We run a gait assessment and training service that visits clinics, and we build our own field equipment.
We need a body-worn lower limb exoskeleton that helps a walking wearer at both hips and both knees.

1. Build five a year in our own instrument workshop. We have no labour to spare for making moulds or dies, and two fitters assemble with hand tools.
2. It must fit a wearer whose hip joints are 880 mm and knees 470 mm above the floor, with a waist of about 730 mm over clothing. The wearer keeps ordinary laced shoes and a free ankle.
3. Total mass: 7.5 kg at most, batteries included.
4. Worn size: at most 600 mm wide and 420 mm front to back, for doorways and chairs.
5. When the wearer rises from a chair, each knee needs at least 7 N m of straightening help while bent between 60 and 90 degrees. The frame must bear peaks of 20 N m at each knee.
6. Each knee must bend to at least 120 degrees for sitting and kneeling.
7. Each hip needs help in lifting the leg: 10 N m in steady walking and 20 N m in short peaks, over at least 35 degrees, at 60 strides a minute.
8. It must run 3.4 hours on a charge. Batteries must come out without opening the electronics.
9. The wearer and an attendant must each be able to stop all drives. After a stop or a power loss, the wearer must still be able to walk and sit down.
10. It must measure both knee angles, the drive force at each knee, the motion of both thighs, and heel and forefoot load. The left knee also needs an independent reference angle.
11. Use is indoors and on dry paths, at 5 to 35 °C, against sweat-damp clothing.

The designer's answer:

**What the body sets**

The knee sees 20 N m at worst. If the calf cuff pushes 150 mm below the knee, it pushes with 20 / 0.15 = 133 N. The calf's centre lies 93 mm inboard of a frame outside the leg, so the same push twists the frame with 133 x 0.093 = 12.4 N m. That twist sizes much of the knee.

**1. Air at the knees**

A flat geared motor of the kind I use at the hip is rated at 6 N m, short of 7, and puts a 98 mm disc and 485 g beside each knee. An air cylinder pushing a crank behind the knee is slimmer, and swings freely once vented.

- Bore 25 mm gives 491 mm². At 8 bar that is 393 N, and on the crank's 49.7 mm radius 19.5 N m. A relief valve caps the shut cylinder there.
- The supply works at up to 3.3 bar: 162 N. The lever arm is 44.3 mm at 90° and 49.6 mm at 60°, so the knee gets 7.2 to 8.0 N m before friction and pressure drop. A 20 mm bore would give only 4.6 N m at 90°.
- Bending to 135° shortens the distance between the cylinder's pins from 365 to 274 mm. That takes 91 mm of the 100 mm stroke.

**2. The air store is also the cylinder's mount**

A rigid tank on the belt would leave the cylinder its full stroke, but its air would first have to come down the loom, through about 0.8 m of tube. I use a 20 x 100 mm fluidic muscle on each thigh as the reservoir. Its upper end carries the cylinder's pivot on a size 12 profile rail.

The price is stroke. A charged muscle shortens by about 18 mm, and the piston then bottoms at 107°. At 5 bar, which the check below asks for, the rail stop lets the muscle shorten by 23.8 mm, and the knee jams at 98°. The controller drops the valve coils before the knee gets there; the muscle empties and the stroke returns. How early is to be tested.

The cylinder pushes 37 mm behind the rail: 393 x 0.037 = 14.5 N m. A milled channel in the head block grips the carriage's flanks, so its four M3 screws are spared this moment.

**3. Keep the air from step to step**

Venting a full cylinder at each step would lose 39 cm³ at 3.3 bar, about 0.13 normal litres. At 120 steps a minute, compressing that takes 38 W in the air alone, and the pump draws 15 W. So each cylinder is topped up at heel strike, works shut through stance, and lets off only what the pump has replaced.

All five valves are open at rest. With the coils off, muscles and cylinders empty.

**4. A hinge that bears an overhung calf**

- Two flanged polymer bushes, 12 x 14 x 7, sit 10.4 mm apart between centres. The twist loads each with 12.4 / 0.0104 = 1,190 N, or 14 MPa. The cylinder pushes outside both, and adds at most 393 x 17 / 10.4 = 642 N to the outer one: 22 MPa, against 60 allowed. A thin ball bearing of 12 mm bore bears only about 1 kN at rest.
- The stainless pin's 10 mm seat bends at about 126 MPa under the twist. Annealed 303 yields at about 240; the notch at the pin's sharp shoulder has to be worked out.
- The bars are 7075, 15 mm wide and 6 mm thick. The shank lever is 9 mm thick because it takes the twist. Its window ends peak at an estimated 270 MPa at 20 N m, still to be tested; yield is about 500.
- Hinge bar, spacer and thigh lever overlap by 35 mm. At 60° the cylinder's line passes 54 mm from this stack: 21 N m. Two 5 mm dowels 24 mm apart take 875 N each, 45 MPa in shear, where even soft steel yields at about 140. The screws hold the stack shut and carry the muscle's pull.
- A rubber-faced aluminium block stops extension. Faces on the knuckles stop flexion just past 135°.

**5. One motor for two hips**

A rigid hip frame needs two actuators and must line up with joints inside the body. The legs lift in turn, so one actuator behind the spine can wind two tendons opposite ways.

- On the 60 mm pulley the tendon runs at 28.5 mm radius. The motor's 6 N m rated and 12 N m peak become 211 and 421 N. The tendon passes about 80 mm ahead of the hip when the wearer stands, and further ahead as the leg lifts. That is at least 17 and 34 N m from standing on, less sheath friction; with the leg behind, the lever and the help are smaller.
- With a mean lever of about 90 mm, 120° of pulley give 120 x 28.5 / 90 = 38° at the hip. An 80 mm pulley would need only 90° for that, but sheath friction would leave it about 8.5 and 17 N m standing, short of 10 and 20.
- One stride a second needs a peak of 120 x 2π = 754°/s. The actuator reaches 1,400°/s.
- Three 4 mm dowels take the pulley's torque: 12 / (3 x 0.014) = 286 N each.

**6. Holding on to soft limbs**

A 2 mm aluminium plate on each thigh takes two 50 mm straps. A 5 mm PETG shell backs each calf, held off the lever by a bracket. Both are printed; a shell formed hot would need a former. Webbing hangers carry the modules from the belt and bend with the hip. The thigh lever ends 378 mm above the knee, below the hip joint at 410.

**7. Making five a year**

| Family | Process | What it asks of the shape |
|---|---|---|
| Bars, knuckles, cranks, head blocks, mounts, stops | milled 7075 and 6061 | flat sides, rounded pockets, holes from few directions; pin holes reamed |
| Pins, ferrules | turned stainless, brass | one axis |
| Brackets, calf shells, cases, pulley | printed PETG | a flat face or edge to print on; pin holes reamed |
| Thigh and back plates | cut aluminium, tumbled, powder-coated | one thickness; thigh plates rolled |
| Belt, wraps, straps, pads | cut fabric, foam and rubber | blanks that lie flat |
| Encoder, switch and controller boards | etched, soldered and lacquered FR4 | flat boards with screw holes |

Bought: cylinders, muscles, valves, rails, bushes, load cells, actuator, pump, batteries, controller and sensor modules, fittings and buckles.

**8. Leads and air across a moving hip**

One 14 mm sleeved loom a side runs from the belly box to the thigh and is tied to the plate. Its four plugs are keyed differently. Air runs in 6 mm tube to the muscles and 4 mm to the cylinders. Both stop switches lie in series, one on the box and one on the right hip. Either cuts pump and valves, and through a relay the hip motor.

**Assembly**

1. Press the bushes into the thigh knuckle, fit the pin, press on the shank knuckle, then washer and nut.
2. Add encoder, extension stop, hinge bar and shank lever.
3. Fit rail, carriage, rail stops and fill valve to the thigh lever.
4. Join muscle, mount and head block; dowel and bolt the stack.
5. Pin the cylinder at the head, bolt on the crank halves, pin the rod eye.
6. Add calf cuff, thigh plate, straps and wraps.
7. Build the shelf outside the box, then fit it, the sockets, the lid, the batteries and the hatch.
8. Build the hip drive on its back plate and screw it to the belt.
9. Hang the modules, lay hoses and looms, test for leaks and try both stops.

**Service**

- Two screws release the box's bottom hatch, and both its batteries slide out. The hip battery sits under a hook-and-loop flap.
- Plugs part each leg's leads from the box.
- Dials on the thighs retension the tendons.

**Check against the brief**

| Need | Verdict |
|---|---|
| Five a year, no moulds | met: nothing needs a mould, die or former; the printed calf shells to be load-tested |
| Fit, free ankle | met for the stated wearer: knee hinges at 470 mm, about 730 round inside the belt's pad, and no part joins shank to shoe; straps and belt adjust |
| 7.5 kg | 7.0 kg by estimate with the present pump and packs, 0.3 of it for milling cranks and head blocks instead of printing them. If the hip motor wastes half its power, its pack needs 17.7 x 2 x 3.4 = 120 Wh; the 65 Wh more weigh 0.5 kg at the present 430 g for 55 Wh. The knee pack's 17 Wh more weigh 0.1 kg at 330 g for 51 Wh. That makes 7.6 kg, before a heavier pump and box: missed with the present cells. Lighter ones have to be found, and the whole weighed again |
| 600 x 420 mm | met: under 530 wide over the looms, about 370 deep |
| Knee help 7 N m | 7.2 at 90° before losses; friction, and the store's falling pressure as the cylinders fill, take it below 7. By 60° each cylinder has drawn 18 cm³ from a muscle of about 60: 4.3 bar absolute falls to 4.3 x 60 / 78 = 3.3, which is 2.3 on the gauge, and the help to 8.0 x 2.3 / 3.3 = 5.6: missed. A pump for 5 bar leaves 3.6 bar and 8.7 N m there before friction, to be tested; which pump, and its size and draw, have to be worked out. The store's relief opens at 5.5 bar, below the muscle's limit of 6 |
| Knee peak 20 N m | bushes and stack dowels hold by calculation; levers, knee pins, knuckle joints, and the milled cranks and head blocks to be tested |
| Knee bend 120° | met only with muscles emptied: 135°. Missed while charged: 107°, and 98° at 5 bar. How long a muscle takes to empty has to be worked out, and the controller must drop the coils that much earlier |
| Hip help 10 and 20 N m | 17 and 34 standing, before friction. The sheath's 0.6 of a turn at a friction of 0.1 costs 31%, which leaves 11.6 and 23: met from standing on, by calculation. With the leg behind, the help falls below 10 once the lever is under 10 / (211 x 0.69) = 0.069 m. The sheath's friction (0.15 would leave 9.6 and 19), dials and seams at 421 N, and the leg behind, to be tested; a shortfall asks for a stronger motor, and its weight counted |
| Hip range 35°, 60 strides a minute | speed met: 754 of 1,400°/s; range 38° at the mean lever, less slack and stretch of the cloth, to be tested |
| 3.4 h | missed in unbroken walking: 51 Wh / (15 W pump + 4.5 W valves + 0.6 W relay) = 2.5 h. Pumping alone lasts 3.4 h. The knee pack needs at least 20.1 x 3.4 = 68 Wh, and more if the new pump draws over 15 W. Its bay is full, so the box must grow upward, away from the raised thighs. The hip's 55 Wh allow 16 W on average; 35° twice a second takes 10 x 0.61 x 2 / 0.69 = 17.7 W before motor losses: missed; test these, then enlarge its pack |
| Battery access | met for the three packs; the small cells in the shoe transmitters stay inside and charge in place: missed there, each needs a cell door, and a cell that unplugs and isn't glued in |
| Two stops, free legs | stops met; drag of the unpowered hip motor to be tested |
| Measurements | met for knees and thighs: encoders, load cells (981 N, for at most 393), thigh sensors, left goniometer. Heel and forefoot load isn't shown: each insole film covers only an 18 mm spot, and must be calibrated against a force plate |
| Environment | missed: all boards, bought ones too, are lacquered with their sockets masked, but packs and plugs aren't sealed against sweat. Seal them, then test. Nor is 35 °C shown: how warm the hip motor then makes its PETG pulley and housing is still to be calculated and measured |

Trade-offs: at 3 bar the shut cylinder acts as a spring that the swinging leg must compress, while 2 bar swings lighter and pushes less. That can trip the wearer, so the controller caps walking at 2 bar, and must vent each swing if toes still catch in a harness trial. Refilling then takes 17 W in the air alone, more than the pump draws, so the knees get less help. One pulley cannot lift both legs at once. A printed crank or head block could creep and break, and the wearer fall, so both are milled from 6061, for 0.3 kg more.

Still missing from the model that follows:

- holding up release: the pump for 5 bar, the larger packs and the box grown for them, the sealing of packs and plugs, and the new weight
- also due before release: cell doors and cells that unplug

design.py (build123d, millimetres) builds the pieces and their assembly, and ends with product, the parts list, where each made piece names the folder of its shop programs. Its other words: bodies: what moves as one, the first standing still; joins: how the copies of a body hold; joints: a tree, each at 0 in the pose drawn; stops: copies that meet at the end of a range; loops: pins that close a linkage; couples: gears, screws, belts and cables; cables: drawn only; order: each copy with the way it comes from, and how far; show: about six seconds of the product at work; stands: false if it is held, hung or bolted down; bends: pressed aside as the other moves; yearly: how many are made in a year; spec: the ratings, loads, sizes and flows of such a product; drives: what moves each axis. Part 1 of 4:

FILE: design.py
"""Hybrid hip and knee exoskeleton: two pneumatic knee modules, and a soft hip suit with one tendon motor."""
import math
from collections import namedtuple
from functools import cache

from build123d import *


# ---------------------------------------------------------------- sizes
# The wearer stands at the origin and faces -y, the left leg at +x.
HIP_X, HIP_Z = 88, 880
KNEE, LEAN = (195, 9, 470), 2
KNEE_RANGE, MUSCLE_TRAVEL, HIP_FLEXION, PULLEY_RANGE, TENDON_ARM = 135, 23, 80, 120, 90

# Knee module, drawn for the left leg about the knee axis: x outward, y backward, z up. Pairs are (y, z).
BAR_W, BAR_T, BAR_Y, WINDOW_W, SLOT_PLAY = 15, 6, -9, 7, 0.1
LAP_X, LAP_GAP, FRONT_Y = -5.5, 0.5, -19
THIGH_EAR_R, THIGH_EAR_T, THIGH_KNUCKLE_TOP, LIP_H, LIP_REAR = 12, 11, 44, 2, 2
BUSH_BORE, BUSH_D, BUSH_L, BUSH_FLANGE, BUSH_PAD = 12, 14, 7, (20, 1), 6  # flanged plain bearings ISO 3547, 12 x 14 x 7
FLANGE_SEAT_D, BUSH_FIT, JOURNAL_PLAY, KNEE_FLOAT = 20.5, 0.04, 0.04, 0.1
SHANK_EAR_R, FOOT_X, FOOT_GAP, SHANK_KNUCKLE_BOTTOM = 13, -12, 0.3, -35
HINGE_BAR_Z, HINGE_SCREWS = (20, 87), [(BAR_Y, 25), (BAR_Y, 39)]
STACK_BOTTOM, STACK_SCREW_PITCH, SPACER_TOP = 52, 9, 104
DOWEL_D, DOWEL_L, DOWEL_FIT, DOWEL_PITCH = 5, 26, 0.02, 24
LEVER_X, LEVER_TOP = -21, 378
LEVER_WINDOWS = [(127, 159), (164, 196), (242, 272)]
PLATE_SCREWS = [(BAR_Y, 118), (BAR_Y, 204), (BAR_Y, 280)]
SHANK_LEVER_Z, SHANK_SCREWS = (-178, -10), [(BAR_Y, -16), (BAR_Y, -29)]
SHANK_T, SHANK_WINDOW_W, SHANK_WINDOWS = 9, 6, [(-89, -62), (-128, -105), (-163, -142)]
BRACKET_SCREWS = [(BAR_Y, -97), (BAR_Y, -135), (BAR_Y, -170)]
STOP_X, STOP_W, STOP_T, STOP_Z, STOP_SCREWS_Z = -10, 18, 8, (-20, 22), (3, 16)
BUFFER_Z, BUFFER_T, BUFFER_SQUEEZE = (-17, -5), 1.5, 0.3
PIN_HEAD, PIN_SEAT_D, PIN_FIT, PIN_SEAT, PIN_END, PIN_THREAD = (16, 3.4), 10, 0.04, 2, 14, 6
KNEE_WASHER = (6.4, 17, 3)  # DIN 7349, stiff enough to span the pin's seat
MAGNET_D, MAGNET_H = 6, 2.5
ENCODER_W, ENCODER_PITCH, ENCODER_GAP, BOARD_T = 23, 17, 6.5, 1.6
CRANK_PIN, CRANK_X, CRANK_T, BOLT_SINK, SCREW_SINK = (25, -43), (-22, 11), 5, 1, 2.5
CRANK_BOLTS, CRANK_SCREW, CRANK_BLOCK = [(BAR_Y, -49), (7, -44)], (7, -12), (14, -36)
CRANK_OUTLINE = [(-16.5, -57, 1), (20, -57, 20), (36, -46, 12), (36, -11, 10), (8, -4, 6), (-1, -9, 4), (-1, -36, 3), (-16.5, -36, 1)]
ROD_X, HEAD_PIN, HEAD_X, HEAD_Y, HEAD_Z = -2, (28, 322), (-15, 18), (-26, 39), (315, 356)
HEAD_FLOOR, HEAD_WALL, NUT_POCKET_W, NUT_SOCKET_D, FORK_PLAY = 7, 5, 28, 22.5, 0.4
HEAD_LIP, CHANNEL_PLAY = 7, 0.1
CLEVIS_D, CLEVIS_PLAY, CLEVIS_HEAD, CLIP_GROOVE, CLIP_T, CLEVIS_TIP, CLEVIS_FLOAT = 8, 0.04, (11, 1.5), 6, 0.7, 2.5, 0.6  # DIN 6799-6 clip
RAIL_Z, RAIL_PITCH, RAIL_H, CARRIAGE_Z, CARRIAGE_H, CARRIAGE_HOLES = (292.5, 367.5), 25, 8, 341, 13, (20, 20)  # MGN12H
RAIL_W, RAIL_END, RAIL_SINK, CARRIAGE_W, CARRIAGE_L, CARRIAGE_TAP = 12, 12.5, 4.5, 27, 45.4, 3.5
RAIL_STOP_H, RAIL_STOP_FOOT, RAIL_STOP_LAP, RAIL_STOP_PLAY, RAIL_STOP_SEAT, CARRIAGE_CAP = 11, 10, 2, 0.3, 6.5, 6.5
MUSCLE_X, MUSCLE_Z, MUSCLE_L, MUSCLE_D, MUSCLE_END, CRIMP_D, CRIMP_L, STUD_L = 6, 107, 100, 24, 25, 30, 29, 14
MOUNT_X, MOUNT_TAIL, MOUNT_TAIL_Z = 14, 8, (56, 84)
BARREL_D, BARREL_Z, NOSE_END, TANG_W, PORT_Z = 26.5, (-168, -12), -188, 16, -24  # ISO 6432, 25 x 100
BORE, STROKE, STROKE_SPARE, ROD_D, ROD_SHOULDER, ROD_THREAD, JAM_NUT_H = 25, 100, 2.5, 10, -303, 18, 5
COUPLING_D, COUPLING_L, COUPLING_AF, COUPLING_FLATS, COUPLING_TAP, COUPLING_DRILL = 15, 30, 13, 8, 15, 18.5
CELL_D, CELL_L, CELL_STUD = 13, 9, 6
EYE_R, EYE_T, EYE_BORE = 8, 10, 10
VALVE_T, VALVE_W, VALVE_BODY, VALVE_COIL, VALVE_PITCH = 10, 32, 32, 41, 16  # MHE2
VALVE_PORT_Z, VALVE_HOLE_Y, VENT_VALVE_Z = {1: -7, 3: 7}, 5, (-140, -76)
FILL_VALVE, VALVE_BRACKET_H, VALVE_BRACKET_LIP, FILL_BRACKET_PITCH = (-18, -36.5, 225), 36, 3, 24  # clear of the muscle, which swells to 40 across
RELIEF, SILENCER, REDUCER, REDUCER_TILT, STUB_L, SUPPLY_D = (8, 16), (7, 16), (12, 10, 28), 8, 10, 6
COLLAR_WALL, COLLAR_H, COLLAR_PAD, COLLAR_EAR = 1.6, 26, 20, 20  # the band passes between barrel and muscle when the knee is fully bent
AMPLIFIER, AMPLIFIER_Y, AMPLIFIER_PITCH = (28, 28, 15), 23, 18

# Soft goods lie on limb forms. A facet: its azimuth, its reach at the bottom and at the top, and the radius that joins it to the next.
Form = namedtuple("Form", "place height facets")
THIGH = Form(Pos(92, 0, 585), 195, ((0, 75.5, 82.3, 22), (35, 74, 79.6, 22), (95, 55, 82, 34), (135, 68, 86, 48), (180, 74, 88, 50), (225, 69, 86, 52), (275, 68, 85, 40), (325, 74, 79.6, 22)))
CALF = Form(Pos(97, 5, 247), 147, ((0, 42, 55, 18), (50, 45, 55, 30), (110, 43.5, 47.5, 30), (145, 45, 52, 24), (185, 45.4, 53.5, 32), (225, 45, 54, 34), (265, 47, 56, 22), (310, 44, 55, 18)))
WAIST = Form(Pos(0, 4, 975), 110, ((0, 141, 127, 58), (58, 117, 111, 60), (90, 100, 100, 60), (122, 117, 111, 58), (180, 141, 127, 50), (220, 131, 121, 55), (270, 104, 104, 55), (320, 131, 121, 50)))
ABOVE_KNEE = Form(Pos(84, 0, 535), 38, ((0, 55, 57.7, 34), (90, 34, 35, 22), (180, 55.9, 58.6, 50), (270, 58, 61, 50)))
BELOW_KNEE = Form(Pos(97, 5, 408), 38, ((5, 44, 44, 38), (95, 45, 42, 26), (185, 54.3, 56.4, 44), (275, 53, 55, 42)))
CLOTH, WEB, PLATE_T, SHELL_T, FOAM, PATCH_T, TAPE_T = 3, 1.5, 3, 5, 5, 1, 0.5
# Cloth and webbing have a loop face, and hook tape is sewn under each tail; it is drawn as part of the tail
LAP_PLAY, THIGH_PLATE_T = 0.1, 2
CLOTH_CLAMPED = 1.5  # the belt under the washers of drive and controller
BELT_LAP, WRAP_LAP = ((220, 0), (270, 40)), ((35, -10), (95, 15))  # inner and outer end: facet, and shift along it
THIGH_TAILS, CALF_TAIL = ((225, -10), (95, 0)), (225, -5)
THIGH_STRAPS, STRAP_SLOT_Y, STRAP_SLOT_W = ((10, 60), (144, 194)), 36, 4.5
PLATE_Z, PLATE_RIM, PLATE_NOTCH, HANGER_SLOT_Z = (-7, 275), 12, (104, 66, 20), LEVER_TOP + 3
FLAP_Z, FLAP_TAB_Z, TAB = (4, 194), (27, 172), (24, 40)
TIE_Z, TIE_W, TIE_T, BUNDLE_D = 215, 3.6, 1, 11
CALF_STRAPS, CALF_SCREWS = ((14, 62), (91, 139)), [(s, z) for s in (-10, 10) for z in (60, 122)]
CALF_EDGES, CALF_SLOTS, CALF_ROOT, JOG_ANGLE = ((310, -8), (145, 3)), ((310, 2), (110, 0)), (50, -4), 60
CALF_BRACKET_Z, CALF_BRACKET_WALL, CALF_SADDLE = (-178, -85), 9, [(-20, 5, 20), (-42, 21, 6), (-60, 21)]
CALF_RIB_Z, CALF_RIB = (65, 88), [(84, 5), (59, 38, 40), (36, 53, 30), (16, 53, 3), (16, 20), (40, 5)]
HANGER_W, HANGER_LEAN, HANGER_RISE, BUCKLE_L, HANGER_TOP = 25, 9, (14, 28), 50, (25, 100)
HANGER_BEND, HANGER_LAP_END, HANGER_TAIL = 15, 4, (12, 70, 15)  # the tail runs straight, turns out by an angle, and ends
WAIST_STRAP_Z = (51, 89)
ANCHOR, ANCHOR_Z, ANCHOR_BOSS, TENDON_LIFT = (44, 50, 2.5), 106, (28, 6), 6
PATCH_Z, PATCH_ENDS, BINDING_Z = (62, 143), ((225, 6), (325, -10)), (101, 110)
LEAD_TAPE_Z, LEAD_TAPE_W, LEAD_D = 79, 12, 2.5
DIAL_AT, DIAL_PCD, DIAL_ACCESS_D = (0, -2), 18, 26
SHEATH_STOP, SHEATH_STOP_Z, SHEATH_LIFT = (26, 34, 3), 24, 9
FERRULE_HEAD, FERRULE_SPIGOT, SHEATH_D, SHEATH_DEPTH, TENDON_HOLE, FERRULE_SEAT = (9, 9), (6, 7), 5, 7, 2.5, 6.3
EYELET_FLANGE, EYELET_STEM, GUIDE_FLARE = (9, 3), (6, 5), 1.5

# Control box: x across, y up, z forward from the belt.
BOX, BOX_Z, BOX_WALL, BOX_BACK, BOX_POST, LID_T = (176, 116, 92), 1015, 2.5, 3, 9.5, 3
LID_SCREWS = [(x, y) for x in (-83, 83) for y in (-53, 53)]
SHELF_Z, SHELF_T, SHELF_PLAY, STANDOFF = 52, 3, 0.5, 6
SHELF_SCREWS = [(x, y) for x in (-81, 81) for y in (-41, 41)]
PLUG_W, PLUG_Z, PLUG_YS, PLUG_L, PLUG_BARB = 10, 76, (-22, -8, 6, 20), (7, 11), 0.6
SOCKET_PLATE, SOCKET_FRAME_H, SOCKET_WINDOW, SOCKET_PITCH = (76, 20, 2), 5, (56, 13), 67
GROMMET_AT, GROMMET_D, GROMMET_FLANGE, STOP_LEAD_D = (42.5, 86.5), 7, (10, 1.5), 4
SUPPLY_HOLE = (15, 59)
BUTTON, BUTTON_D = (-68, 76), 16
PACK, PACK_AT, PACK_PLAY, HOLDER_WALL, HOLDER_H = (138, 26, 46), (-7, -39), 0.5, 2, 18
LOGIC_PACK, LOGIC_PACK_AT = (44, 20, 48), (40, -16)
PACK_PLUG, PACK_PLUG_Z = (7, 11, 6), 35
SHELF_PAD_X, PULL_TAB = -29, (20, 44)
PACK_PAD, KNEE_PLUG, KNEE_PLUG_AT = (86, 24, 3), (5.2, 10.2, 24), (70, -46, 15)  # XT30 pair
HATCH_T, HATCH_PLAY, HATCH_SCREWS = 3, 0.3, [(x, (BOX_BACK + SHELF_Z) / 2) for x in (-82, 82)]
PUMP_AT, PUMP_HOLES, PUMP_PAD_T = (-59, 9), [(x, y) for x in (-10, 10) for y in (-11, 11)], 2
PUMP_HEAD, PUMP_AXIS_Z, NOZZLE_Y, NOZZLE_PITCH, NOZZLE_D, NOZZLE_L = (34, 60), -21, 23, 14, 5.5, 7
PUMP_HOSE_L, PUMP_TUBE_R = 20, 9  # from the nozzle's root to the reducer, and the bend over the pump valve
PUMP_VALVE_AT, MANIFOLD_AT, MANIFOLD_HOLES, MANIFOLD_INLET = (33, 32), (67, 7), [(-4, 5), (4, 5)], (-5, -6)
MEGA, MEGA_AT = (101.6, 53.3), (23, 26)
MEGA_HOLES = [(-36.8, -24.1), (-35.6, 24.1), (45.7, -24.1), (39.4, 24.1)]  # Arduino Mega 2560
MEGA_HEADERS = {"power": (-13.97, -24.13), "A0": (8.89, -24.13), "D0": (3.81, 24.13), "D8": (-18.03, 24.13)}  # the middles of four rows of eight
MEGA_SPARE_HEADERS = [(31.75, -24.13, 8), (26.67, 24.13, 8), (-30.73, 24.13, 2)]
HEADER_H, HEADER_PITCH, HEADER_POLES, HEADER_PIN, HEADER_HOLE = 8.5, 2.54, 8, (0.64, 6, 3), 1  # pin: square, mating length, tail
SHIELD, SHIELD_X, SHIELD_LIFT, SHIELD_SPACER = (80, 56), 11, 11, (3.2, 4.8)
SHIELD_SOCKETS = {"battery": (30, -12), "pressure": (-30, -12), "left switches": (7, 14), "right switches": (-11, 14),
                  "left encoder": (30, 1), "right encoder": (-30, 1), "left amplifier": (30, 13), "right amplifier": (-30, 13)}
RECEIVER_AT = (0, -3)
SWITCH_BOARD, SWITCH_BOARDS_AT = (52, 44), [(-46, -30), (10, -30)]
SWITCH_HOLES = [(x, y) for x in (-22, 22) for y in (-18, 18)]
SWITCH_SOCKETS = {"supply": (-21, 0), "logic": (0, 17.5), 1: (-12.5, -17), 2: (0, -17), 3: (12.5, -17)}
CONVERTER, CONVERTER_AT, CONVERTER_HOLES = (21, 43), (53, -30), [(-7, -15), (7, 15)]

# Hip drive: y up, z backward from the belt.
DRIVE_Z, BACK_PLATE, BACK_PLATE_T = 25, (92, 116), 5
DRIVE_BELT_SCREWS = [(x, y) for x in (-22, 22) for y in (-12, 44)]
MOTOR_D, MOTOR_H, MOTOR_PCD, OUTPUT_D, OUTPUT_H, OUTPUT_PCD = 98, 37, 85, 40, 1.5, 28  # AK80-6
HOUSING_D, HOUSING_BORE, HOUSING_FLOOR, HOUSING_H, COVER_T, COVER_PCD = 100, 62, 3, 20, 3, 92
PULLEY_D, PULLEY_T, PULLEY_HUB, GROOVE_DEPTH, GROOVE_PITCH = 60, 14, (38, 3), 2.5, 6
PULLEY_WEB, PULLEY_RECESS_D, PULLEY_DOWEL = 7, 39, (4, 12)
OUTLET_ANGLE, OUTLET_REACH, COVER_PANEL = 12, 46, (85, 0.8)
CONTROLLER, CONTROLLER_Z, CASE_WALL = (68, 106, 40), 26, 2.5
CONTROLLER_BELT_SCREWS = [(x, y) for x in (-11, 11) for y in (-12, 32)]
HIP_BOARD, HIP_BOARD_HOLES = (58, 80), [(x, y) for x in (-25, 25) for y in (-36, 36)]
HIP_SOCKETS = {"supply": (-14, -35), "can": (-2, -35), "left": (12, -35), "right": (12, -27), "knee": (-2, -27)}
COMB_T, COMB_Z, COMB_LEADS = 3, 31, {"supply": (-6, 2.5), "can": (0, 3.5), "knee": (6, 3), "left": (12, 4), "right": (18, 4)}
HIP_PACK, POUCH_Z, POUCH_R = (68, 162, 32), -2, 6
POUCH_SEAMS, LEAD_SLOT, LEAD_SLOT_X = (12, 22), (20, 14), -9  # allowances of sides and floor
FUSE_BOX = (26, 34, 16)
STOP_SWITCH, STOP_SWITCH_Z, STOP_SWITCH_HOLES = (44, 46, 34), 62, [(0, -15), (0, 15)]
SENSOR_CASE, SENSOR_Z, SENSOR_HOLES = (32, 44, 15), -34, [(-7.5, -9), (7.5, 9)]
SENDER_CASE, SENDER_AT, SENDER_TILT, SENDER_HOLES = (42, 62, 16), (91, -70, 96), 35, [(-9, -20.5), (9, 20.5)]
RADIO_Y, RADIO_LIFT, LACE_SLAB, LACE_TUNNEL, LACE_PITCH = -5.5, 6, 4, (9, 2.5), 26
JACK_D, JACK_IN, JACK_OUT, JACK_PIN, JACK_Z = 6, 11, 4, (2.5, 11.5), 7  # 2.5 mm jack
SMALL_WALL, SMALL_BASE, SMALL_POST = 2, 3, 3.5
INSOLE_AT, INSOLE_T, FSR_SPOTS = (88, 68), 3, [(0, -32), (-6, -178)]  # inside the shoes

# Hole sizes: clearance and tap drills, pilots of thread-forming screws, seats of heat-set inserts.
CLEAR = {2: 2.4, 2.2: 2.6, 2.9: 3.3, 3: 3.4, 4: 4.5, 10: 10.5}
TAP_DRILL = {2: 1.6, 3: 2.5, 4: 3.3, 5: 4.2, 10: 8.8}
PILOT = {2.2: 1.9, 2.9: 2.5}
INSERT_L = {3: 4, 4: 8}
SINK, LEAD_IN, CAP_SEAT_D = 2.24, 0.4, 7.5
M2_BLIND, M3_BLIND, M4_BLIND, M5_BLIND, M10_BLIND = (5, 6.5), (7, 8.5), (9, 10.3), (7.5, 9.5), (16, 19)  # thread, drill

# ---------------------------------------------------------------- places worked out from the sizes
OUT, IN, BACK, FRONT, UP, DOWN = (1, 0, 0), (-1, 0, 0), (0, 1, 0), (0, -1, 0), (0, 0, 1), (0, 0, -1)
ABOVE, BELOW = (Align.CENTER, Align.CENTER, Align.MIN), (Align.CENTER, Align.CENTER, Align.MAX)
LEG = Pos(*KNEE) * Rot(0, LEAN, 0)
KNUCKLE_X = LAP_X - THIGH_EAR_T
SEAT_X, EAR_X = KNUCKLE_X - BUSH_PAD, LAP_X + LAP_GAP
PIN_X, FLANGE_X = SEAT_X - KNEE_FLOAT, EAR_X - KNEE_FLOAT
CLEVIS_GRIP = CRANK_X[1] - CRANK_X[0] + CLEVIS_FLOAT
BAR_EDGES, SHANK_X = (BAR_Y - BAR_W / 2, BAR_Y + BAR_W / 2), SHANK_T - BAR_T / 2
STACK_MIDDLE = (STACK_BOTTOM + HINGE_BAR_Z[1]) / 2
STACK_SCREWS = [(BAR_Y, STACK_MIDDLE + k * STACK_SCREW_PITCH / 2) for k in (-1, 1)]
DOWELS = [(BAR_Y, STACK_MIDDLE + k * DOWEL_PITCH / 2) for k in (-1, 1)]
PIN_SPAN = math.dist(HEAD_PIN, CRANK_PIN)
CYLINDER = Pos(ROD_X, *HEAD_PIN) * Rot(math.degrees(math.asin((CRANK_PIN[0] - HEAD_PIN[0]) / PIN_SPAN)), 0, 0)
COUPLING_Z = ROD_SHOULDER - JAM_NUT_H - COUPLING_L
EYE_NECK = round(PIN_SPAN + COUPLING_Z - CELL_L, 2)
MUSCLE = Pos(MUSCLE_X, BAR_Y, MUSCLE_Z)
MUSCLE_TOP = MUSCLE_L + 2 * (MUSCLE_END + CRIMP_L)
RAIL_SCREWS = [(BAR_Y, RAIL_Z[0] + RAIL_END + k * RAIL_PITCH) for k in range(3)]
RAIL_STOP_HOLE = RAIL_STOP_PLAY + RAIL_STOP_FOOT / 2
RAIL_STOP_SCREWS = [(BAR_Y, z + k * RAIL_STOP_HOLE) for z, k in zip(RAIL_Z, (-1, 1))]
SLIDE_RANGE = [round(CARRIAGE_Z + k * (CARRIAGE_L / 2 + RAIL_STOP_LAP) - z, 2) for z, k in zip(RAIL_Z[::-1], (1, -1))]
CARRIAGE_SCREWS = [(BAR_Y + a * CARRIAGE_HOLES[0] / 2, CARRIAGE_Z + b * CARRIAGE_HOLES[1] / 2) for a in (-1, 1) for b in (-1, 1)]
CHANNEL_FLANKS = [BAR_Y + k * (CARRIAGE_W + CHANNEL_PLAY) / 2 for k in (-1, 1)]
FILL_BRACKET_SCREWS = [(BAR_Y, FILL_VALVE[2] + k * FILL_BRACKET_PITCH / 2) for k in (-1, 1)]
VALVE_HOLES = [(VALVE_HOLE_Y, k * VALVE_PITCH / 2) for k in (-1, 1)]
FILL_SCREWS = [(FILL_VALVE[1] + y, FILL_VALVE[2] + z) for y, z in VALVE_HOLES]
ENCODER_SCREWS = [(a * ENCODER_PITCH / 2, b * ENCODER_PITCH / 2) for a, b in ((-1, -1), (-1, 1), (1, 1))]
ENCODER_FOURTH = (ENCODER_PITCH / 2, -ENCODER_PITCH / 2)
AMPLIFIER_SCREWS = [((HEAD_X[0] + HEAD_X[1]) / 2 + k * AMPLIFIER_PITCH / 2, AMPLIFIER_Y) for k in (-1, 1)]
MOTOR_FACE = BACK_PLATE_T + MOTOR_H
PULLEY_Z = MOTOR_FACE + OUTPUT_H
GROOVES = [PULLEY_HUB[1] + PULLEY_T / 2 + k * GROOVE_PITCH / 2 for k in (-1, 1)]
TENDON_R = PULLEY_D / 2 - GROOVE_DEPTH + 1
PLATE_LIFT, INSIDE_SHELL, TAIL_LIFT = WEB + PLATE_T - THIGH_PLATE_T, -SHELL_T - WEB, WEB + LAP_PLAY
JOG_STRAIGHT = (SHELL_T + WEB) / math.tan(math.radians(JOG_ANGLE))
JOG_L = JOG_STRAIGHT * math.cos(math.radians(JOG_ANGLE)) + (SHELL_T + WEB) * math.sin(math.radians(JOG_ANGLE))
PLUG_Y = sum(PLUG_YS) / len(PLUG_YS)
PUMP_NOZZLES = [(PUMP_HEAD[0] / 2, NOZZLE_Y, PUMP_AXIS_Z + k * NOZZLE_PITCH / 2) for k in (-1, 1)]  # outlet, inlet
HEADER_PINS = [((k - (HEADER_POLES - 1) / 2) * HEADER_PITCH, 0) for k in range(HEADER_POLES)]
SHIELD_HEADERS = {name: (x - SHIELD_X, y) for name, (x, y) in MEGA_HEADERS.items()}
SHIELD_HOLES = [(x - SHIELD_X, y) for x, y in MEGA_HOLES[2:]]


def at(point, way):
    return Location(Plane(point, z_dir=way))


def across(place):
    """The same place on the wearer's right."""
    (x, y, z), (a, b, c) = place.position, place.orientation
    return Location((-x, y, z), (a, -b, -c))


def spot(place, *point):
    return (place * Pos(*point)).position


def heading(place, way):
    return spot(place, *way) - place.position


def side(x):
    return Plane.YZ.offset(x)


def on_x(x, spots):
    return [(x, y, z) for y, z in spots]


def on_z(z, spots, shift=(0, 0)):
    return [(x + shift[0], y + shift[1], z) for x, y in spots]


def ring(pcd, count, start=0):
    return [(pcd / 2 * math.cos(a := math.radians(start + k * 360 / count)), pcd / 2 * math.sin(a)) for k in range(count)]


def corners(size, inset):
    return [(a * (size[0] / 2 - inset), b * (size[1] / 2 - inset)) for a in (-1, 1) for b in (-1, 1)]


def reach(form, row, z):
    return row[1] + (row[2] - row[1]) * z / form.height


def ridge(form, k, z, lift=0):
    """Where facet k would meet the next one, before the corner is rounded."""
    a, b = form.facets[k], form.facets[(k + 1) % len(form.facets)]
    p, q, u, v = math.radians(a[0]), math.radians(b[0]), reach(form, a, z) + lift, reach(form, b, z) + lift
    return Vector((u * math.sin(q) - v * math.sin(p)) / math.sin(q - p), (v * math.cos(p) - u * math.cos(q)) / math.sin(q - p), z)


def facet(form, azimuth, z, lift=0):
    """The plane in the middle of a facet at height z: x along the girth, y up the slope, z outward."""
    k = [row[0] for row in form.facets].index(azimuth)
    before, row, after = (form.facets[(k + i) % len(form.facets)] for i in (-1, 0, 1))
    along = Vector(0, 1, 0).rotate(Axis.Z, azimuth)
    normal = Vector(1, 0, (row[1] - row[2]) / form.height).normalized().rotate(Axis.Z, azimuth)
    lost = [a[3] * math.tan(math.radians((b[0] - a[0]) % 360 / 2)) for a, b in ((before, row), (row, after))]
    middle = (ridge(form, k - 1, z) + ridge(form, k, z) + along * (lost[0] - lost[1])) / 2
    return Plane(middle + Vector(normal.X, normal.Y) * (lift / (1 - normal.Z ** 2)), x_dir=along, z_dir=normal)


def on_form(form, azimuth, z, lift=0):
    return form.place * facet(form, azimuth, z, lift).location


def strap_end(azimuth, z):
    """Where a thigh strap turns up through its slot in the plate; x points toward the plate's middle."""
    plane = facet(THIGH, azimuth, z)
    way = -1 if azimuth < 180 else 1
    return Plane(plane.origin + plane.x_dir * ((-way * STRAP_SLOT_Y - plane.origin.Y) / plane.x_dir.Y), x_dir=plane.x_dir * way, z_dir=plane.z_dir)


def strap_shift(azimuth, z):
    return facet(THIGH, azimuth, z).to_local_coords(strap_end(azimuth, z).origin).X


def outlet(hand):
    """The mouth of the drive's housing for one tendon; z points along the tendon, which leaves the pulley's top."""
    turn = Rot(0, 0, hand * OUTLET_ANGLE)
    return at(spot(turn, hand * OUTLET_REACH, TENDON_R, OUTPUT_H + GROOVES[hand < 0]), heading(turn, (hand, 0, 0)))


DIAL_SCREWS = ring(DIAL_PCD, 3, 90)
PULLEY_SCREWS, PULLEY_DOWELS = ring(OUTPUT_PCD, 6, 30), ring(OUTPUT_PCD, 3)
COVER_SCREWS = [p for p in ring(COVER_PCD, 6, 30) if abs(p[0]) > 1]
BOX_AT = Location(Plane((0, on_form(WAIST, 270, 0).position.Y, BOX_Z), x_dir=OUT, z_dir=FRONT))
DRIVE_AT = on_form(WAIST, 90, DRIVE_Z)
CONTROLLER_AT = on_form(WAIST, 58, CONTROLLER_Z)
POUCH_AT = on_form(WAIST, 122, POUCH_Z)
SHEATH_STOP_AT = on_form(WAIST, 320, SHEATH_STOP_Z)
ANCHOR_AT = on_form(THIGH, 275, ANCHOR_Z, PATCH_T)
SENSOR_AT = on_form(THIGH, 0, SENSOR_Z, -CLOTH) * Rot(0, 180, 0)
SENDER = Pos(*SENDER_AT) * Rot(90 - SENDER_TILT, 0, 0)
JACK_AT = SENDER * at((0, SENDER_CASE[1] / 2, SMALL_BASE + JACK_Z), BACK)
TIE_AT = THIGH.place * strap_end(35, TIE_Z).location
ENCODER_AT = Location(Plane((SEAT_X, 0, 0), x_dir=FRONT, z_dir=IN))
HANGER_AT = LEG * Pos(LEVER_X - BAR_T - PLATE_T, BAR_Y, HANGER_SLOT_Z)
BUCKLE_AT = HANGER_AT * Pos(0, 0, HANGER_RISE[0]) * Rot(0, -LEAN - HANGER_LEAN, 0) * Pos(0, 0, HANGER_RISE[1])
STOP_SWITCH_AT = (seat := on_form(WAIST, 180, STOP_SWITCH_Z, WEB)) * Pos(seat.position.Y - HANGER_AT.position.Y, 0, 0)
FILL_VALVE_AT = Location(Plane(FILL_VALVE, x_dir=IN, z_dir=DOWN))
COLLARS = [CYLINDER * Pos(0, 0, z) for z in VENT_VALVE_Z]
VENT_VALVE_AT = Pos(-VALVE_HOLE_Y, COLLAR_PAD + VALVE_T / 2, 0) * Rot(0, 0, -90)
PUMP_VALVE = Location(Plane((*PUMP_VALVE_AT, SHELF_Z - VALVE_T / 2), x_dir=UP, z_dir=IN))
PUMP_VALVE_SCREWS = [tuple(spot(PUMP_VALVE, 0, *hole))[:2] for hole in VALVE_HOLES]
BELT_SCREWS = [place * Pos(*p) * Rot(180, 0, 0) for place, holes in ((DRIVE_AT, DRIVE_BELT_SCREWS), (CONTROLLER_AT, CONTROLLER_BELT_SCREWS)) for p in holes]
SWITCH_SCREWS = [STOP_SWITCH_AT * Pos(*p, -WEB) * Rot(180, 0, 0) for p in STOP_SWITCH_HOLES]
SHELL_SCREWS = [p * Rot(180, 0, 0) for p in (*(on_form(CALF, 0, z) * Pos(s, 0, 0) for s, z in CALF_SCREWS), on_form(CALF, 50, sum(CALF_RIB_Z) / 2) * Pos(-4, 0, 0))]
GONIOMETER_AT = LEG * Pos(-162, 0, 0)


# ---------------------------------------------------------------- features; `way` is the outward normal of the face
def block(xs, ys, zs, mode=Mode.ADD):
    with Locations((sum(xs) / 2, sum(ys) / 2, sum(zs) / 2)):
        Box(*(abs(b - a) for a, b in (xs, ys, zs)), mode=mode)


def boss(points, way, d, height):
    with Locations(*(at(p, way) for p in points)):
        Cylinder(d / 2, height, align=ABOVE)


def drill(points, way, d, depth):
    with Locations(*(at(p, way) for p in points)):
        Cylinder(d / 2, depth, align=BELOW, mode=Mode.SUBTRACT)


def tap(points, way, d, depths):
    drill(points, way, TAP_DRILL[d], depths[1])
    drill(points, way, d, depths[0])


def bore(points, way, d, depth):
    """A hole that something fits, with its lead-in."""
    drill(points, way, d, depth)
    with Locations(*(at(p, way) for p in points)):
        Cone(d / 2, d / 2 + LEAD_IN, LEAD_IN, align=BELOW, mode=Mode.SUBTRACT)


def countersink(points, way, d, depth):
    drill(points, way, CLEAR[d], depth)
    with Locations(*(at(p, way) for p in points)):
        Cone(d / 2, d * SINK / 2, d * (SINK - 1) / 2, align=BELOW, mode=Mode.SUBTRACT)


def flare(place, d, radius):
    """The rounded mouth of a hole; z looks out of it."""
    revolve(outline(Plane(place * Plane.XZ.location), [(0, 1), (d / 2 + radius + 0.1, 1), (d / 2 + radius + 0.1, 0), (d / 2, 0, radius), (d / 2, -radius - 0.1), (0, -radius - 0.1)]), Axis(place), mode=Mode.SUBTRACT)


def outline(plane, points):
    """A polygon of (u, v) corners, or (u, v, radius) where they are rounded."""
    with BuildSketch(plane) as sketch:
        Polygon(*(p[:2] for p in points), align=None)
        for p in points:
            if len(p) > 2:
                fillet(sketch.vertices().sort_by_distance(p[:2])[0], p[2])
    return sketch.sketch


def panel(plane, width, height, radius, centre=(0, 0)):
    with BuildSketch(plane) as sketch:
        with Locations(centre):
            RectangleRounded(width, height, radius)
    return sketch.sketch


def hollow(size, wall, radius, post, z0, z1):
    """The room in a case, with a screw post left in each corner."""
    with BuildSketch(Plane.XY.offset(z0)) as room:
        Rectangle(size[0] - 2 * wall, size[1] - 2 * wall)
        with Locations(*corners(size, 0)):
            RectangleRounded(2 * post, 2 * post, radius, mode=Mode.SUBTRACT)
    extrude(room.sketch, z1 - z0, mode=Mode.SUBTRACT)


def turned(points):
    """A body of revolution about z from (radius, z) corners."""
    revolve(outline(Plane.XZ, points), Axis.Z)


def mirrored(part):
    with BuildPart() as other:
        add(part)
        mirror(about=Plane.YZ, mode=Mode.REPLACE)
    return other.part


# ---------------------------------------------------------------- knee module: levers and hinge
def bar(z0, z1, windows=(), radius=1, thick=BAR_T, window_w=WINDOW_W):
    extrude(panel(side(0), BAR_W, z1 - z0, radius, (BAR_Y, (z0 + z1) / 2)), thick / 2, both=True)
    for a, b in windows:
        extrude(panel(side(0), window_w, b - a, window_w / 2 - 0.25, (BAR_Y, (a + b) / 2)), thick, both=True, mode=Mode.SUBTRACT)


def make_thigh_lever():
    """Solid from the stack to the first plate screw, where it carries the cuff's whole twist."""
    with BuildPart() as lever:
        bar(STACK_BOTTOM, LEVER_TOP, LEVER_WINDOWS)
        drill(on_x(BAR_T / 2, STACK_SCREWS + PLATE_SCREWS + RAIL_STOP_SCREWS), OUT, 4, BAR_T)
        drill(on_x(BAR_T / 2, RAIL_SCREWS + FILL_BRACKET_SCREWS), OUT, 3, BAR_T)
        drill(on_x(BAR_T / 2, DOWELS), OUT, DOWEL_D + DOWEL_FIT, BAR_T)
    return lever.part


def make_rail_stop():
    """Screwed to the thigh lever at each end of the rail, which lies at z = 0. Its nose laps the rail, and stops the carriage short of the end."""
    z0, z1 = RAIL_STOP_PLAY, RAIL_STOP_PLAY + RAIL_STOP_FOOT
    with BuildPart() as stop:
        extrude(panel(side(0), BAR_W, z1 + RAIL_STOP_LAP, 1, (0, (z1 - RAIL_STOP_LAP) / 2)), RAIL_STOP_H)
        block((0, RAIL_H + RAIL_STOP_PLAY), (-BAR_W, BAR_W), (-RAIL_STOP_LAP, z0), Mode.SUBTRACT)
        drill([(RAIL_STOP_H, 0, RAIL_STOP_HOLE)], OUT, CLEAR[4], RAIL_STOP_H)
        drill([(RAIL_STOP_H, 0, RAIL_STOP_HOLE)], OUT, CAP_SEAT_D, RAIL_STOP_H - RAIL_STOP_SEAT)
    return stop.part


def make_hinge_bar():
    with BuildPart() as link:
        bar(*HINGE_BAR_Z)
        drill(on_x(BAR_T / 2, HINGE_SCREWS + STACK_SCREWS), OUT, CLEAR[4], BAR_T)
        drill(on_x(BAR_T / 2, DOWELS), OUT, DOWEL_D + DOWEL_FIT, BAR_T)
    return link.part


def make_shank_lever():
    """Thicker than the other bars: the calf lies 93 inboard, and twists it with 12.4 N m at the knee's peak torque."""
    with BuildPart() as lever:
        bar(*SHANK_LEVER_Z, SHANK_WINDOWS, 3.5, SHANK_T, SHANK_WINDOW_W)
        drill(on_x(SHANK_T / 2, SHANK_SCREWS + CRANK_BOLTS[:1] + BRACKET_SCREWS), OUT, CLEAR[4], SHANK_T)
    return lever.part


def make_lever_spacer():
    """A dowel at each end of the lap carries the thigh's moment from the hinge bar to the lever; the two screws between them keep the stack shut."""
    thick = LAP_X - LEVER_X
    with BuildPart() as spacer:
        extrude(panel(side(0), BAR_W, SPACER_TOP - STACK_BOTTOM, 1, (BAR_Y, (SPACER_TOP + STACK_BOTTOM) / 2)), thick / 2, both=True)
        drill(on_x(thick / 2, STACK_SCREWS), OUT, CLEAR[4], thick)
        drill(on_x(thick / 2, DOWELS), OUT, DOWEL_D - DOWEL_FIT, thick)
    return spacer.part


def make_muscle_mount():
    """The muscle's stud screws into its top; it laps the hinge bar's end, and its tail is bolted through the stack."""
    tail, step, (tip, shoulder) = (LAP_X + BAR_T, LAP_X + BAR_T + MOUNT_TAIL), HINGE_BAR_Z[1] + 0.2, MOUNT_TAIL_Z
    with BuildPart() as mount:
        extrude(outline(Plane.XZ, [(LAP_X, MUSCLE_Z), (LAP_X, step), (tail[0], step), (tail[0], tip), (tail[1], tip), (tail[1], shoulder), (MOUNT_X, shoulder), (MOUNT_X, MUSCLE_Z)]), BAR_W / 2, both=True)
        drill([(tail[1], 0, z) for _, z in STACK_SCREWS], OUT, CLEAR[4], MOUNT_TAIL)
        tap([(MUSCLE_X, 0, MUSCLE_Z)], UP, 10, M10_BLIND)
    return mount.part


@cache
def make_left_thigh_knuckle():
    """A pad on its inner face sets the two bushes apart; two lips locate the hinge bar. Its rear edge is the stop at full flexion."""
    r, pad = THIGH_EAR_R, ENCODER_W / 2
    with BuildPart() as knuckle:
        extrude(outline(side(KNUCKLE_X), [(FRONT_Y, -r, 1), (r, -r, r), (r, THIGH_KNUCKLE_TOP, r), (FRONT_Y, THIGH_KNUCKLE_TOP, 1)]), THIGH_EAR_T + LIP_H)
        for ys, z in (((FRONT_Y, r), (-r, HINGE_BAR_Z[0])), ((LIP_REAR, r), (0, THIGH_KNUCKLE_TOP)), ((BAR_EDGES[0] - SLOT_PLAY / 2, BAR_EDGES[1] + SLOT_PLAY / 2), (0, THIGH_KNUCKLE_TOP))):
            block((LAP_X, LAP_X + LIP_H), ys, z, Mode.SUBTRACT)
        extrude(outline(side(SEAT_X), [(-pad, -pad, 3), (pad, -pad, pad), (pad, pad, 3), (-pad, pad, 3)]), BUSH_PAD)
        for face, floor, way in ((SEAT_X, SEAT_X + BUSH_FLANGE[1], IN), (LAP_X, FLANGE_X - BUSH_FLANGE[1], OUT)):
            drill([(face, 0, 0)], way, FLANGE_SEAT_D, abs(floor - face))
            bore([(floor, 0, 0)], way, BUSH_D, THIGH_EAR_T)
        drill(on_x(LAP_X, HINGE_SCREWS), OUT, 4, THIGH_EAR_T)
        tap(on_x(SEAT_X, ENCODER_SCREWS), IN, 2, M2_BLIND)
        tap([(STOP_X, FRONT_Y, z) for z in STOP_SCREWS_Z], FRONT, 4, M4_BLIND)
    return knuckle.part


def make_right_thigh_knuckle():
    return mirrored(make_left_thigh_knuckle())


@cache
def make_left_shank_knuckle():
    """The ear laps the thigh knuckle; the thicker foot takes the lever's screws, and its slanted face ends flexion."""
    r, top, bottom = SHANK_EAR_R, -THIGH_EAR_R - FOOT_GAP, SHANK_KNUCKLE_BOTTOM
    corner = top * math.tan(math.radians((180 - KNEE_RANGE) / 2))
    with BuildPart() as knuckle:
        extrude(outline(side(FOOT_X), [(FRONT_Y, bottom, 1), (2, bottom, 1), (r, -8, 8), (r, r, r), (-9, r, 9), (FRONT_Y, -6, 8)]), BAR_T / 2 - FOOT_X)
        extrude(outline(side(FOOT_X), [(-25, top), (corner, top), (corner + 25, top - 25), (25, 25), (-25, 25)]), EAR_X - FOOT_X, mode=Mode.SUBTRACT)
        extrude(panel(side(-BAR_T / 2), BAR_W + SLOT_PLAY, 40, 3.25, (BAR_Y, SHANK_LEVER_Z[1] + 0.5 - 20)), BAR_T, mode=Mode.SUBTRACT)
        bore([(EAR_X, 0, 0)], IN, PIN_SEAT_D, 15)
        drill(on_x(BAR_T / 2, SHANK_SCREWS + [CRANK_SCREW]), OUT, 4, 15)
    return knuckle.part


def make_right_shank_knuckle():
    return mirrored(make_left_shank_knuckle())


def make_knee_pin():
    """Pressed into the shank knuckle up to its shoulder, which sets the hinge's end play; the head holds the encoder's magnet."""
    shoulder, seat, end = (x - PIN_X for x in (EAR_X, PIN_SEAT, PIN_END))
    (head_d, head_h), journal, r, stem = PIN_HEAD, (BUSH_BORE - JOURNAL_PLAY) / 2, (PIN_SEAT_D + PIN_FIT) / 2, PIN_THREAD / 2
    with BuildPart() as pin:
        turned([(0, -head_h), (head_d / 2, -head_h), (head_d / 2, 0), (journal, 0), (journal, shoulder), (r, shoulder), (r, seat - 0.5), (r - 0.5, seat), (stem, seat), (stem, end - 0.7), (stem - 0.7, end), (0, end)])
        drill([(0, 0, -head_h)], DOWN, MAGNET_D + 0.1, MAGNET_H)
    return pin.part

def make_extension_stop():
    """The shank knuckle meets its rubber buffer, and after 1 degree more the metal land at its tip."""
    with BuildPart() as stop:
        extrude(panel(Plane.XZ, STOP_W, STOP_Z[1] - STOP_Z[0], 2, (0, sum(STOP_Z) / 2)), STOP_T)
        block((-STOP_W, STOP_W), (-BUFFER_SQUEEZE, 0), (STOP_Z[0], BUFFER_Z[0]), Mode.SUBTRACT)
        block((-STOP_W, STOP_W), (-BUFFER_T, 0), BUFFER_Z, Mode.SUBTRACT)
        countersink([(0, -STOP_T, z) for z in STOP_SCREWS_Z], FRONT, 4, STOP_T)
    return stop.part


def make_stop_buffer():
    with BuildPart() as pad:
        extrude(panel(Plane.XZ, STOP_W - 1, BUFFER_Z[1] - BUFFER_Z[0] - 1, 1.5, (0, sum(BUFFER_Z) / 2)), BUFFER_T)
    return pad.part


def make_encoder_bracket():
    """Holds the AS5600 1.25 above the magnet."""
    holes = [(-y, z) for y, z in ENCODER_SCREWS]
    fourth = [(-ENCODER_FOURTH[0], ENCODER_FOURTH[1])]
    with BuildPart() as bracket:
        extrude(panel(Plane.XY, ENCODER_W, ENCODER_W, 3), 2)
        boss(on_z(0, holes + fourth), UP, 5.8, ENCODER_GAP)
        drill([(0, 0, 2)], UP, PIN_HEAD[0] + 1, 2)
        drill(on_z(ENCODER_GAP, holes), UP, CLEAR[2], ENCODER_GAP)
        drill(on_z(ENCODER_GAP, fourth), UP, PILOT[2.2], ENCODER_GAP)
    return bracket.part


def circuit_board(size, holes, d, radius=2):
    with BuildPart() as board:
        extrude(panel(Plane.XY, *size, radius), BOARD_T)
        drill(on_z(BOARD_T, holes), UP, d, BOARD_T)
    return board.part


def make_encoder_board():
    return circuit_board((ENCODER_W, ENCODER_W), corners((ENCODER_PITCH, ENCODER_PITCH), 0), CLEAR[2], 3)


# ---------------------------------------------------------------- knee module: crank, head block and rod train
@cache
def make_left_outer_crank():
    face, inside = CRANK_X[1], CRANK_X[1] - CRANK_T
    with BuildPart() as crank:
        extrude(outline(side(-BAR_T / 2), CRANK_OUTLINE), face + BAR_T / 2)
        extrude(outline(side(inside), [(-20, CRANK_BLOCK[1]), (*CRANK_BLOCK, 3), (CRANK_BLOCK[0], -60), (40, -60), (40, 0), (-20, 0)]), 20, dir=IN, mode=Mode.SUBTRACT)
        block((-BAR_T / 2, SHANK_X), (-20, BAR_EDGES[1] + SLOT_PLAY), (-60, 0), Mode.SUBTRACT)
        drill([(inside, 0, 0)], IN, KNEE_WASHER[1] + 0.6, 0.6)
        boss([(inside, *CRANK_SCREW)], IN, 10, inside - BAR_T / 2)
        boss([(inside, *CRANK_PIN)], IN, 13, inside - ROD_X - EYE_T / 2 - 0.3)
        bore([(face, *CRANK_PIN)], OUT, CLEVIS_D, 20)
        drill(on_x(face, CRANK_BOLTS + [CRANK_SCREW]), OUT, CLEAR[4], 20)
        drill(on_x(face, CRANK_BOLTS), OUT, 8.2, BOLT_SINK)
        drill([(face, *CRANK_SCREW)], OUT, 8.2, SCREW_SINK)
    return crank.part


def make_right_outer_crank():
    return mirrored(make_left_outer_crank())


@cache
def make_left_inner_crank():
    """Cut back round the encoder; the two halves straddle the thigh knuckle when the knee is bent."""
    face, inside = CRANK_X[0], CRANK_X[0] + CRANK_T
    with BuildPart() as crank:
        extrude(outline(side(face), CRANK_OUTLINE), -BAR_T / 2 - face)
        extrude(outline(side(inside), [(-20, CRANK_BLOCK[1]), (*CRANK_BLOCK, 3), (CRANK_BLOCK[0], -60), (40, -60), (40, 0), (-20, 0)]), 20, dir=OUT, mode=Mode.SUBTRACT)
        drill([(face, 0, 0)], IN, 35, CRANK_T)
        boss([(inside, *CRANK_PIN)], OUT, 13, ROD_X - EYE_T / 2 - 0.3 - inside)
        bore([(face, *CRANK_PIN)], IN, CLEVIS_D, 20)
        tap(on_x(-BAR_T / 2, CRANK_BOLTS), OUT, 4, M4_BLIND)
    return crank.part


def make_right_inner_crank():
    return mirrored(make_left_inner_crank())


@cache
def make_left_head_block():
    """Its channel, milled to size, grips the carriage's flanks, which take the cylinder's moment off the screws; it takes the muscle's upper stud and forks over the cylinder's tang."""
    (y0, y1), (z0, z1), seat, lug = HEAD_Y, HEAD_Z, LEVER_X + CARRIAGE_H, HEAD_Y[1] - HEAD_PIN[0]
    pocket, fork = NUT_POCKET_W / 2, TANG_W / 2 + FORK_PLAY
    with BuildPart() as head:
        extrude(outline(side(HEAD_X[0]), [(y0, z0, 2), (HEAD_PIN[0] - lug, z0, 4), (HEAD_PIN[0] - lug + 5, z0 - 3.5, 4), (y1, z0 - 3.5, lug), (y1, z1, 6), (y0, z1, 4)]), HEAD_X[1] - HEAD_X[0])
        extrude(panel(side(HEAD_X[0]), 2 * HEAD_LIP, z1 - z0, 4, (CHANNEL_FLANKS[0], (z0 + z1) / 2)), seat + HEAD_WALL - HEAD_X[0])
        block((HEAD_X[0], seat), CHANNEL_FLANKS, (z0, z1), Mode.SUBTRACT)
        extrude(outline(side(seat + HEAD_WALL), [(BAR_Y - pocket, z0 + HEAD_FLOOR, 4), (BAR_Y + pocket, z0 + HEAD_FLOOR, 4), (BAR_Y + pocket, z1), (BAR_Y - pocket, z1)]), HEAD_X[1] - seat - HEAD_WALL, dir=OUT, mode=Mode.SUBTRACT)
        drill([(MUSCLE_X, BAR_Y, z1)], UP, NUT_SOCKET_D, z1 - z0 - HEAD_FLOOR)
        extrude(outline(Plane.XZ.offset(13 - HEAD_PIN[0]), [(ROD_X - fork, z0 - 4), (ROD_X + fork, z0 - 4), (ROD_X + fork, HEAD_PIN[1] + 13, 3), (ROD_X - fork, HEAD_PIN[1] + 13, 3)]), y1 - HEAD_PIN[0] + 13, dir=BACK, mode=Mode.SUBTRACT)
        bore([(HEAD_X[1], *HEAD_PIN)], OUT, CLEVIS_D, 40)
        drill([(MUSCLE_X, BAR_Y, z0)], DOWN, CLEAR[10], HEAD_FLOOR)
        countersink(on_x(seat + HEAD_WALL, CARRIAGE_SCREWS), OUT, 3, HEAD_WALL)
        tap(on_z(z1, AMPLIFIER_SCREWS), UP, 3, M3_BLIND)
    return head.part


def make_right_head_block():
    return mirrored(make_left_head_block())


def make_clevis_pin():
    r, grip, (head_d, head_h) = (CLEVIS_D - CLEVIS_PLAY) / 2, CLEVIS_GRIP, CLEVIS_HEAD
    groove, end = -grip - CLIP_T - 0.1, -grip - CLEVIS_TIP
    with BuildPart() as pin:
        turned([(0, head_h), (0, end), (r - 0.5, end), (r, end + 0.5), (r, groove), (CLIP_GROOVE / 2, groove), (CLIP_GROOVE / 2, -grip), (r, -grip), (r, 0), (head_d / 2, 0), (head_d / 2, head_h)])
    return pin.part


def make_rod_coupling():
    """M10 x 1.25 on the piston rod, M5 on the load cell."""
    with BuildPart() as coupling:
        Cylinder(COUPLING_D / 2, COUPLING_L, align=ABOVE)
        chamfer(coupling.edges().filter_by(GeomType.CIRCLE), LEAD_IN)
        for k in (-1, 1):
            block((k * COUPLING_AF / 2, k * COUPLING_D), (-COUPLING_D, COUPLING_D), (0, COUPLING_FLATS), Mode.SUBTRACT)
        tap([(0, 0, COUPLING_L)], UP, 10, (COUPLING_TAP, COUPLING_DRILL))
        drill([(0, 0, 0)], DOWN, 5, COUPLING_L - COUPLING_DRILL)
    return coupling.part


def make_rod_eye():
    with BuildPart() as eye:
        with BuildSketch(side(0)) as sketch:
            Circle(EYE_R)
            Rectangle(EYE_T, EYE_NECK, align=(Align.CENTER, Align.MIN))
            fillet(sketch.vertices().filter_by_position(Axis.Y, 1, EYE_R), 4)
        extrude(amount=EYE_T / 2, both=True)
        bore([(EYE_T / 2, 0, 0)], OUT, EYE_BORE, EYE_T)
        tap([(0, 0, EYE_NECK)], UP, 5, M5_BLIND)
    return eye.part


def make_valve_collar():
    """A slit collar that clamps the barrel and carries the vent valve on its back."""
    with BuildPart() as collar:
        Cylinder(BARREL_D / 2 + COLLAR_WALL, COLLAR_H)
        block((-6, 6), (0, COLLAR_PAD), (-COLLAR_H / 2, COLLAR_H / 2))
        block((0, COLLAR_EAR + 4), (-5, 5), (-COLLAR_H / 2, COLLAR_H / 2))
        Cylinder(BARREL_D / 2, COLLAR_H, mode=Mode.SUBTRACT)
        block((0, COLLAR_EAR + 4), (-0.75, 0.75), (-COLLAR_H, COLLAR_H), Mode.SUBTRACT)
        drill([(COLLAR_EAR, -5, 0)], FRONT, CLEAR[3], 5)
        drill([(COLLAR_EAR, 5, 0)], BACK, 4, 5)
        drill([(0, COLLAR_PAD, z) for _, z in VALVE_HOLES], BACK, 4, 5.5)
    return collar.part


def make_valve_bracket():
    """Two lips screw onto the thigh lever and hold the fill valve ahead of it; port 2's tube passes between them."""
    seat, back, top, zs = FILL_VALVE[0] - VALVE_T / 2, LEVER_X - BAR_T, LEVER_X + VALVE_BRACKET_LIP, (-VALVE_BRACKET_H / 2, VALVE_BRACKET_H / 2)
    front, step, edge = FILL_SCREWS[0][0] - 5, FILL_VALVE[1] + VALVE_W / 2 + 0.3, BAR_EDGES[0] - 0.2
    with BuildPart() as bracket:
        extrude(outline(Plane.XY, [(seat, front), (seat, step), (top, step), (top, BAR_EDGES[1]), (LEVER_X, BAR_EDGES[1]), (LEVER_X, edge), (back + 0.3, edge), (back + 0.3, step - 5), (back - 0.2, front + 8), (back - 0.2, front)]), zs[1], both=True)
        block((seat, top), (step, BAR_EDGES[1]), (-5.5, 5.5), Mode.SUBTRACT)
        countersink([(top, y, z - FILL_VALVE[2]) for y, z in FILL_BRACKET_SCREWS], OUT, 3, VALVE_BRACKET_LIP)
        drill([(seat, y, z - FILL_VALVE[2]) for y, z in FILL_SCREWS], OUT, 4, 6)
    return bracket.part


@cache
def make_left_calf_bracket():
    """A hollow stand-off from the shank lever to the calf shell. Its saddle and a rib between the straps back the shell's rear wing, on which the calf bears."""
    (z0, z1), wall, calf = CALF_BRACKET_Z, CALF_BRACKET_WALL, LEG.inverse() * CALF.place
    room = -BAR_T / 2 - wall - 1.5
    with BuildPart() as bracket:
        extrude(outline(Plane.XY.offset(z0), [(BAR_T / 2, -21, 2), (BAR_T / 2, 3, 2), *CALF_SADDLE, (CALF_SADDLE[-1][0], -21)]), z1 - z0)
        extrude(outline(Plane(calf).offset(CALF_RIB_Z[0]), CALF_RIB), CALF_RIB_Z[1] - CALF_RIB_Z[0])
        add(calf * limb(CALF, 0), mode=Mode.SUBTRACT)
        extrude(outline(Plane.XY.offset(z0), [(room, -17, 3), (room, 0, 3), (-22, 1.5, 10), (-30, 7, 2), (-30, -17, 3)]), z1 - z0 - 3, mode=Mode.SUBTRACT)
        block((-BAR_T / 2, BAR_T), (BAR_EDGES[0] - 0.2, BAR_EDGES[1] + 0.2), (z0, z1), Mode.SUBTRACT)
        drill(on_x(-BAR_T / 2, BRACKET_SCREWS), OUT, 5, wall)
        for place in SHELL_SCREWS:
            drill([(LEG.inverse() * place).position], heading(LEG.inverse() * place, UP), 5, wall)
    return bracket.part


def make_right_calf_bracket():
    return mirrored(make_left_calf_bracket())


# ---------------------------------------------------------------- cuffs, wraps, straps and belt
@cache
def limb(form, lift, stepped=(), step=0):
    """The limb's form, grown by lift, and by a step more on some facets: tapered facets joined by rounds, so that what lies on it can be cut flat."""
    steps = [step * (row[0] in stepped) for row in form.facets]
    with BuildPart() as body:
        block((-200, 200), (-200, 200), (-10, form.height + (94 if form is THIGH else 6)))
        for row, more in zip(form.facets, steps):
            split(bisect_by=facet(form, row[0], 0, lift + more), keep=Keep.BOTTOM)
        for k, row in enumerate(form.facets):
            more = min(steps[k], steps[(k + 1) % len(steps)], key=abs)
            fillet(body.edges().sort_by_distance(ridge(form, k, form.height / 2, lift + more))[0], row[3] + lift + more)
    return body.part


def skin(body, first, last):
    """The faces of a limb from one facet round to another."""
    azimuth = lambda n: (math.degrees(math.atan2(n.Y, n.X)) - first + 0.1) % 360
    return Shell([f for f in body.faces() if abs(f.normal_at().Z) < 0.5 and azimuth(f.normal_at()) <= (last - first) % 360 + 0.2])


def thickened(faces, thick):
    return Solid.thicken(Shell(faces.faces()), thick)


def band(form, lift, thick, zs, ends, radius=0, stepped=(), step=0):
    """A band on the form between two heights, from (azimuth, shift) to (azimuth, shift), with rounded corners."""
    middle, height = sum(zs) / 2, zs[1] - zs[0]
    with BuildPart() as keep:
        block((-200, 200), (-200, 200), zs)
        for (azimuth, shift), way in zip(ends, (-1, 1)):
            plane = facet(form, azimuth, middle, lift + step * (azimuth in stepped))
            with BuildSketch(plane) as waste:
                with Locations((shift + way * (35 - radius), 0)):
                    Rectangle(70, 2 * height)
                if radius:
                    with Locations((shift - way * 30, 0)):
                        RectangleRounded(60, height / plane.y_dir.Z + 1, radius, mode=Mode.SUBTRACT)
            extrude(waste.sketch, 6, both=True, mode=Mode.SUBTRACT)
    with BuildPart() as piece:
        add(thickened(skin(limb(form, lift, stepped, step), ends[0][0], ends[1][0]) & keep.part, thick))
    return piece.part


def lapped(form, lift, thick, zs, lap, opposite):
    """A band that goes right round, and closes with hook and loop on its own inner end."""
    inner, outer = lap
    with BuildPart() as piece:
        add(band(form, lift, thick, zs, [inner, (opposite, 1)], stepped=(inner[0], outer[0]), step=-thick - LAP_PLAY))
        add(band(form, lift, thick, zs, [(opposite, 0), outer]))
    return piece.part


def ribbon(plane, points, first=(), last=()):
    """The section of webbing whose middle runs through points, and on from each end by turns: (inner radius, angle, straight)."""
    with BuildSketch(plane) as section:
        with BuildLine():
            run = FilletPolyline(*points, radius=HANGER_BEND + WEB / 2) if len(points) > 2 else Line(*points)
            for end, turns in enumerate((first, last)):
                tip, way = run @ end, (run % end) * (2 * end - 1)
                for radius, angle, straight in turns:
                    turn = JernArc(tip, way, radius + WEB / 2, angle)
                    tip, way = Line(turn @ 1, turn @ 1 + (turn % 1) * straight) @ 1, turn % 1
        trace(line_width=WEB)
    return section.sketch


def threaded(plane, zs, turns, wall=PLATE_T):
    """A strap's way through a slot, from where it lies on the plane; gives the heights at which it goes on beyond."""
    section = ribbon(Plane(plane.origin, x_dir=plane.x_dir, z_dir=plane.x_dir.cross(plane.z_dir)), [(-1, WEB / 2), (0, WEB / 2)], last=turns)
    extrude(section, (zs[1] - zs[0]) / abs(plane.y_dir.Z) / 2, both=True)
    return [z + math.copysign(wall + WEB, turns[0][1]) * plane.z_dir.Z for z in zs]


def wrap_layer(blank):
    """The tension dial's screws are reached through the hole."""
    dial = THIGH.place.inverse() * ANCHOR_AT * Pos(*DIAL_AT, 1)
    with BuildPart() as layer:
        add(blank)
        drill([dial.position], heading(dial, UP), DIAL_ACCESS_D, 2 * CLOTH)
    return layer.part


@cache
def make_left_anchor_patch():
    """Sailcloth, sewn onto the wrap; it spreads the tendon's pull."""
    return wrap_layer(band(THIGH, 0, PATCH_T, PATCH_Z, PATCH_ENDS))


def make_right_anchor_patch():
    return mirrored(make_left_anchor_patch())
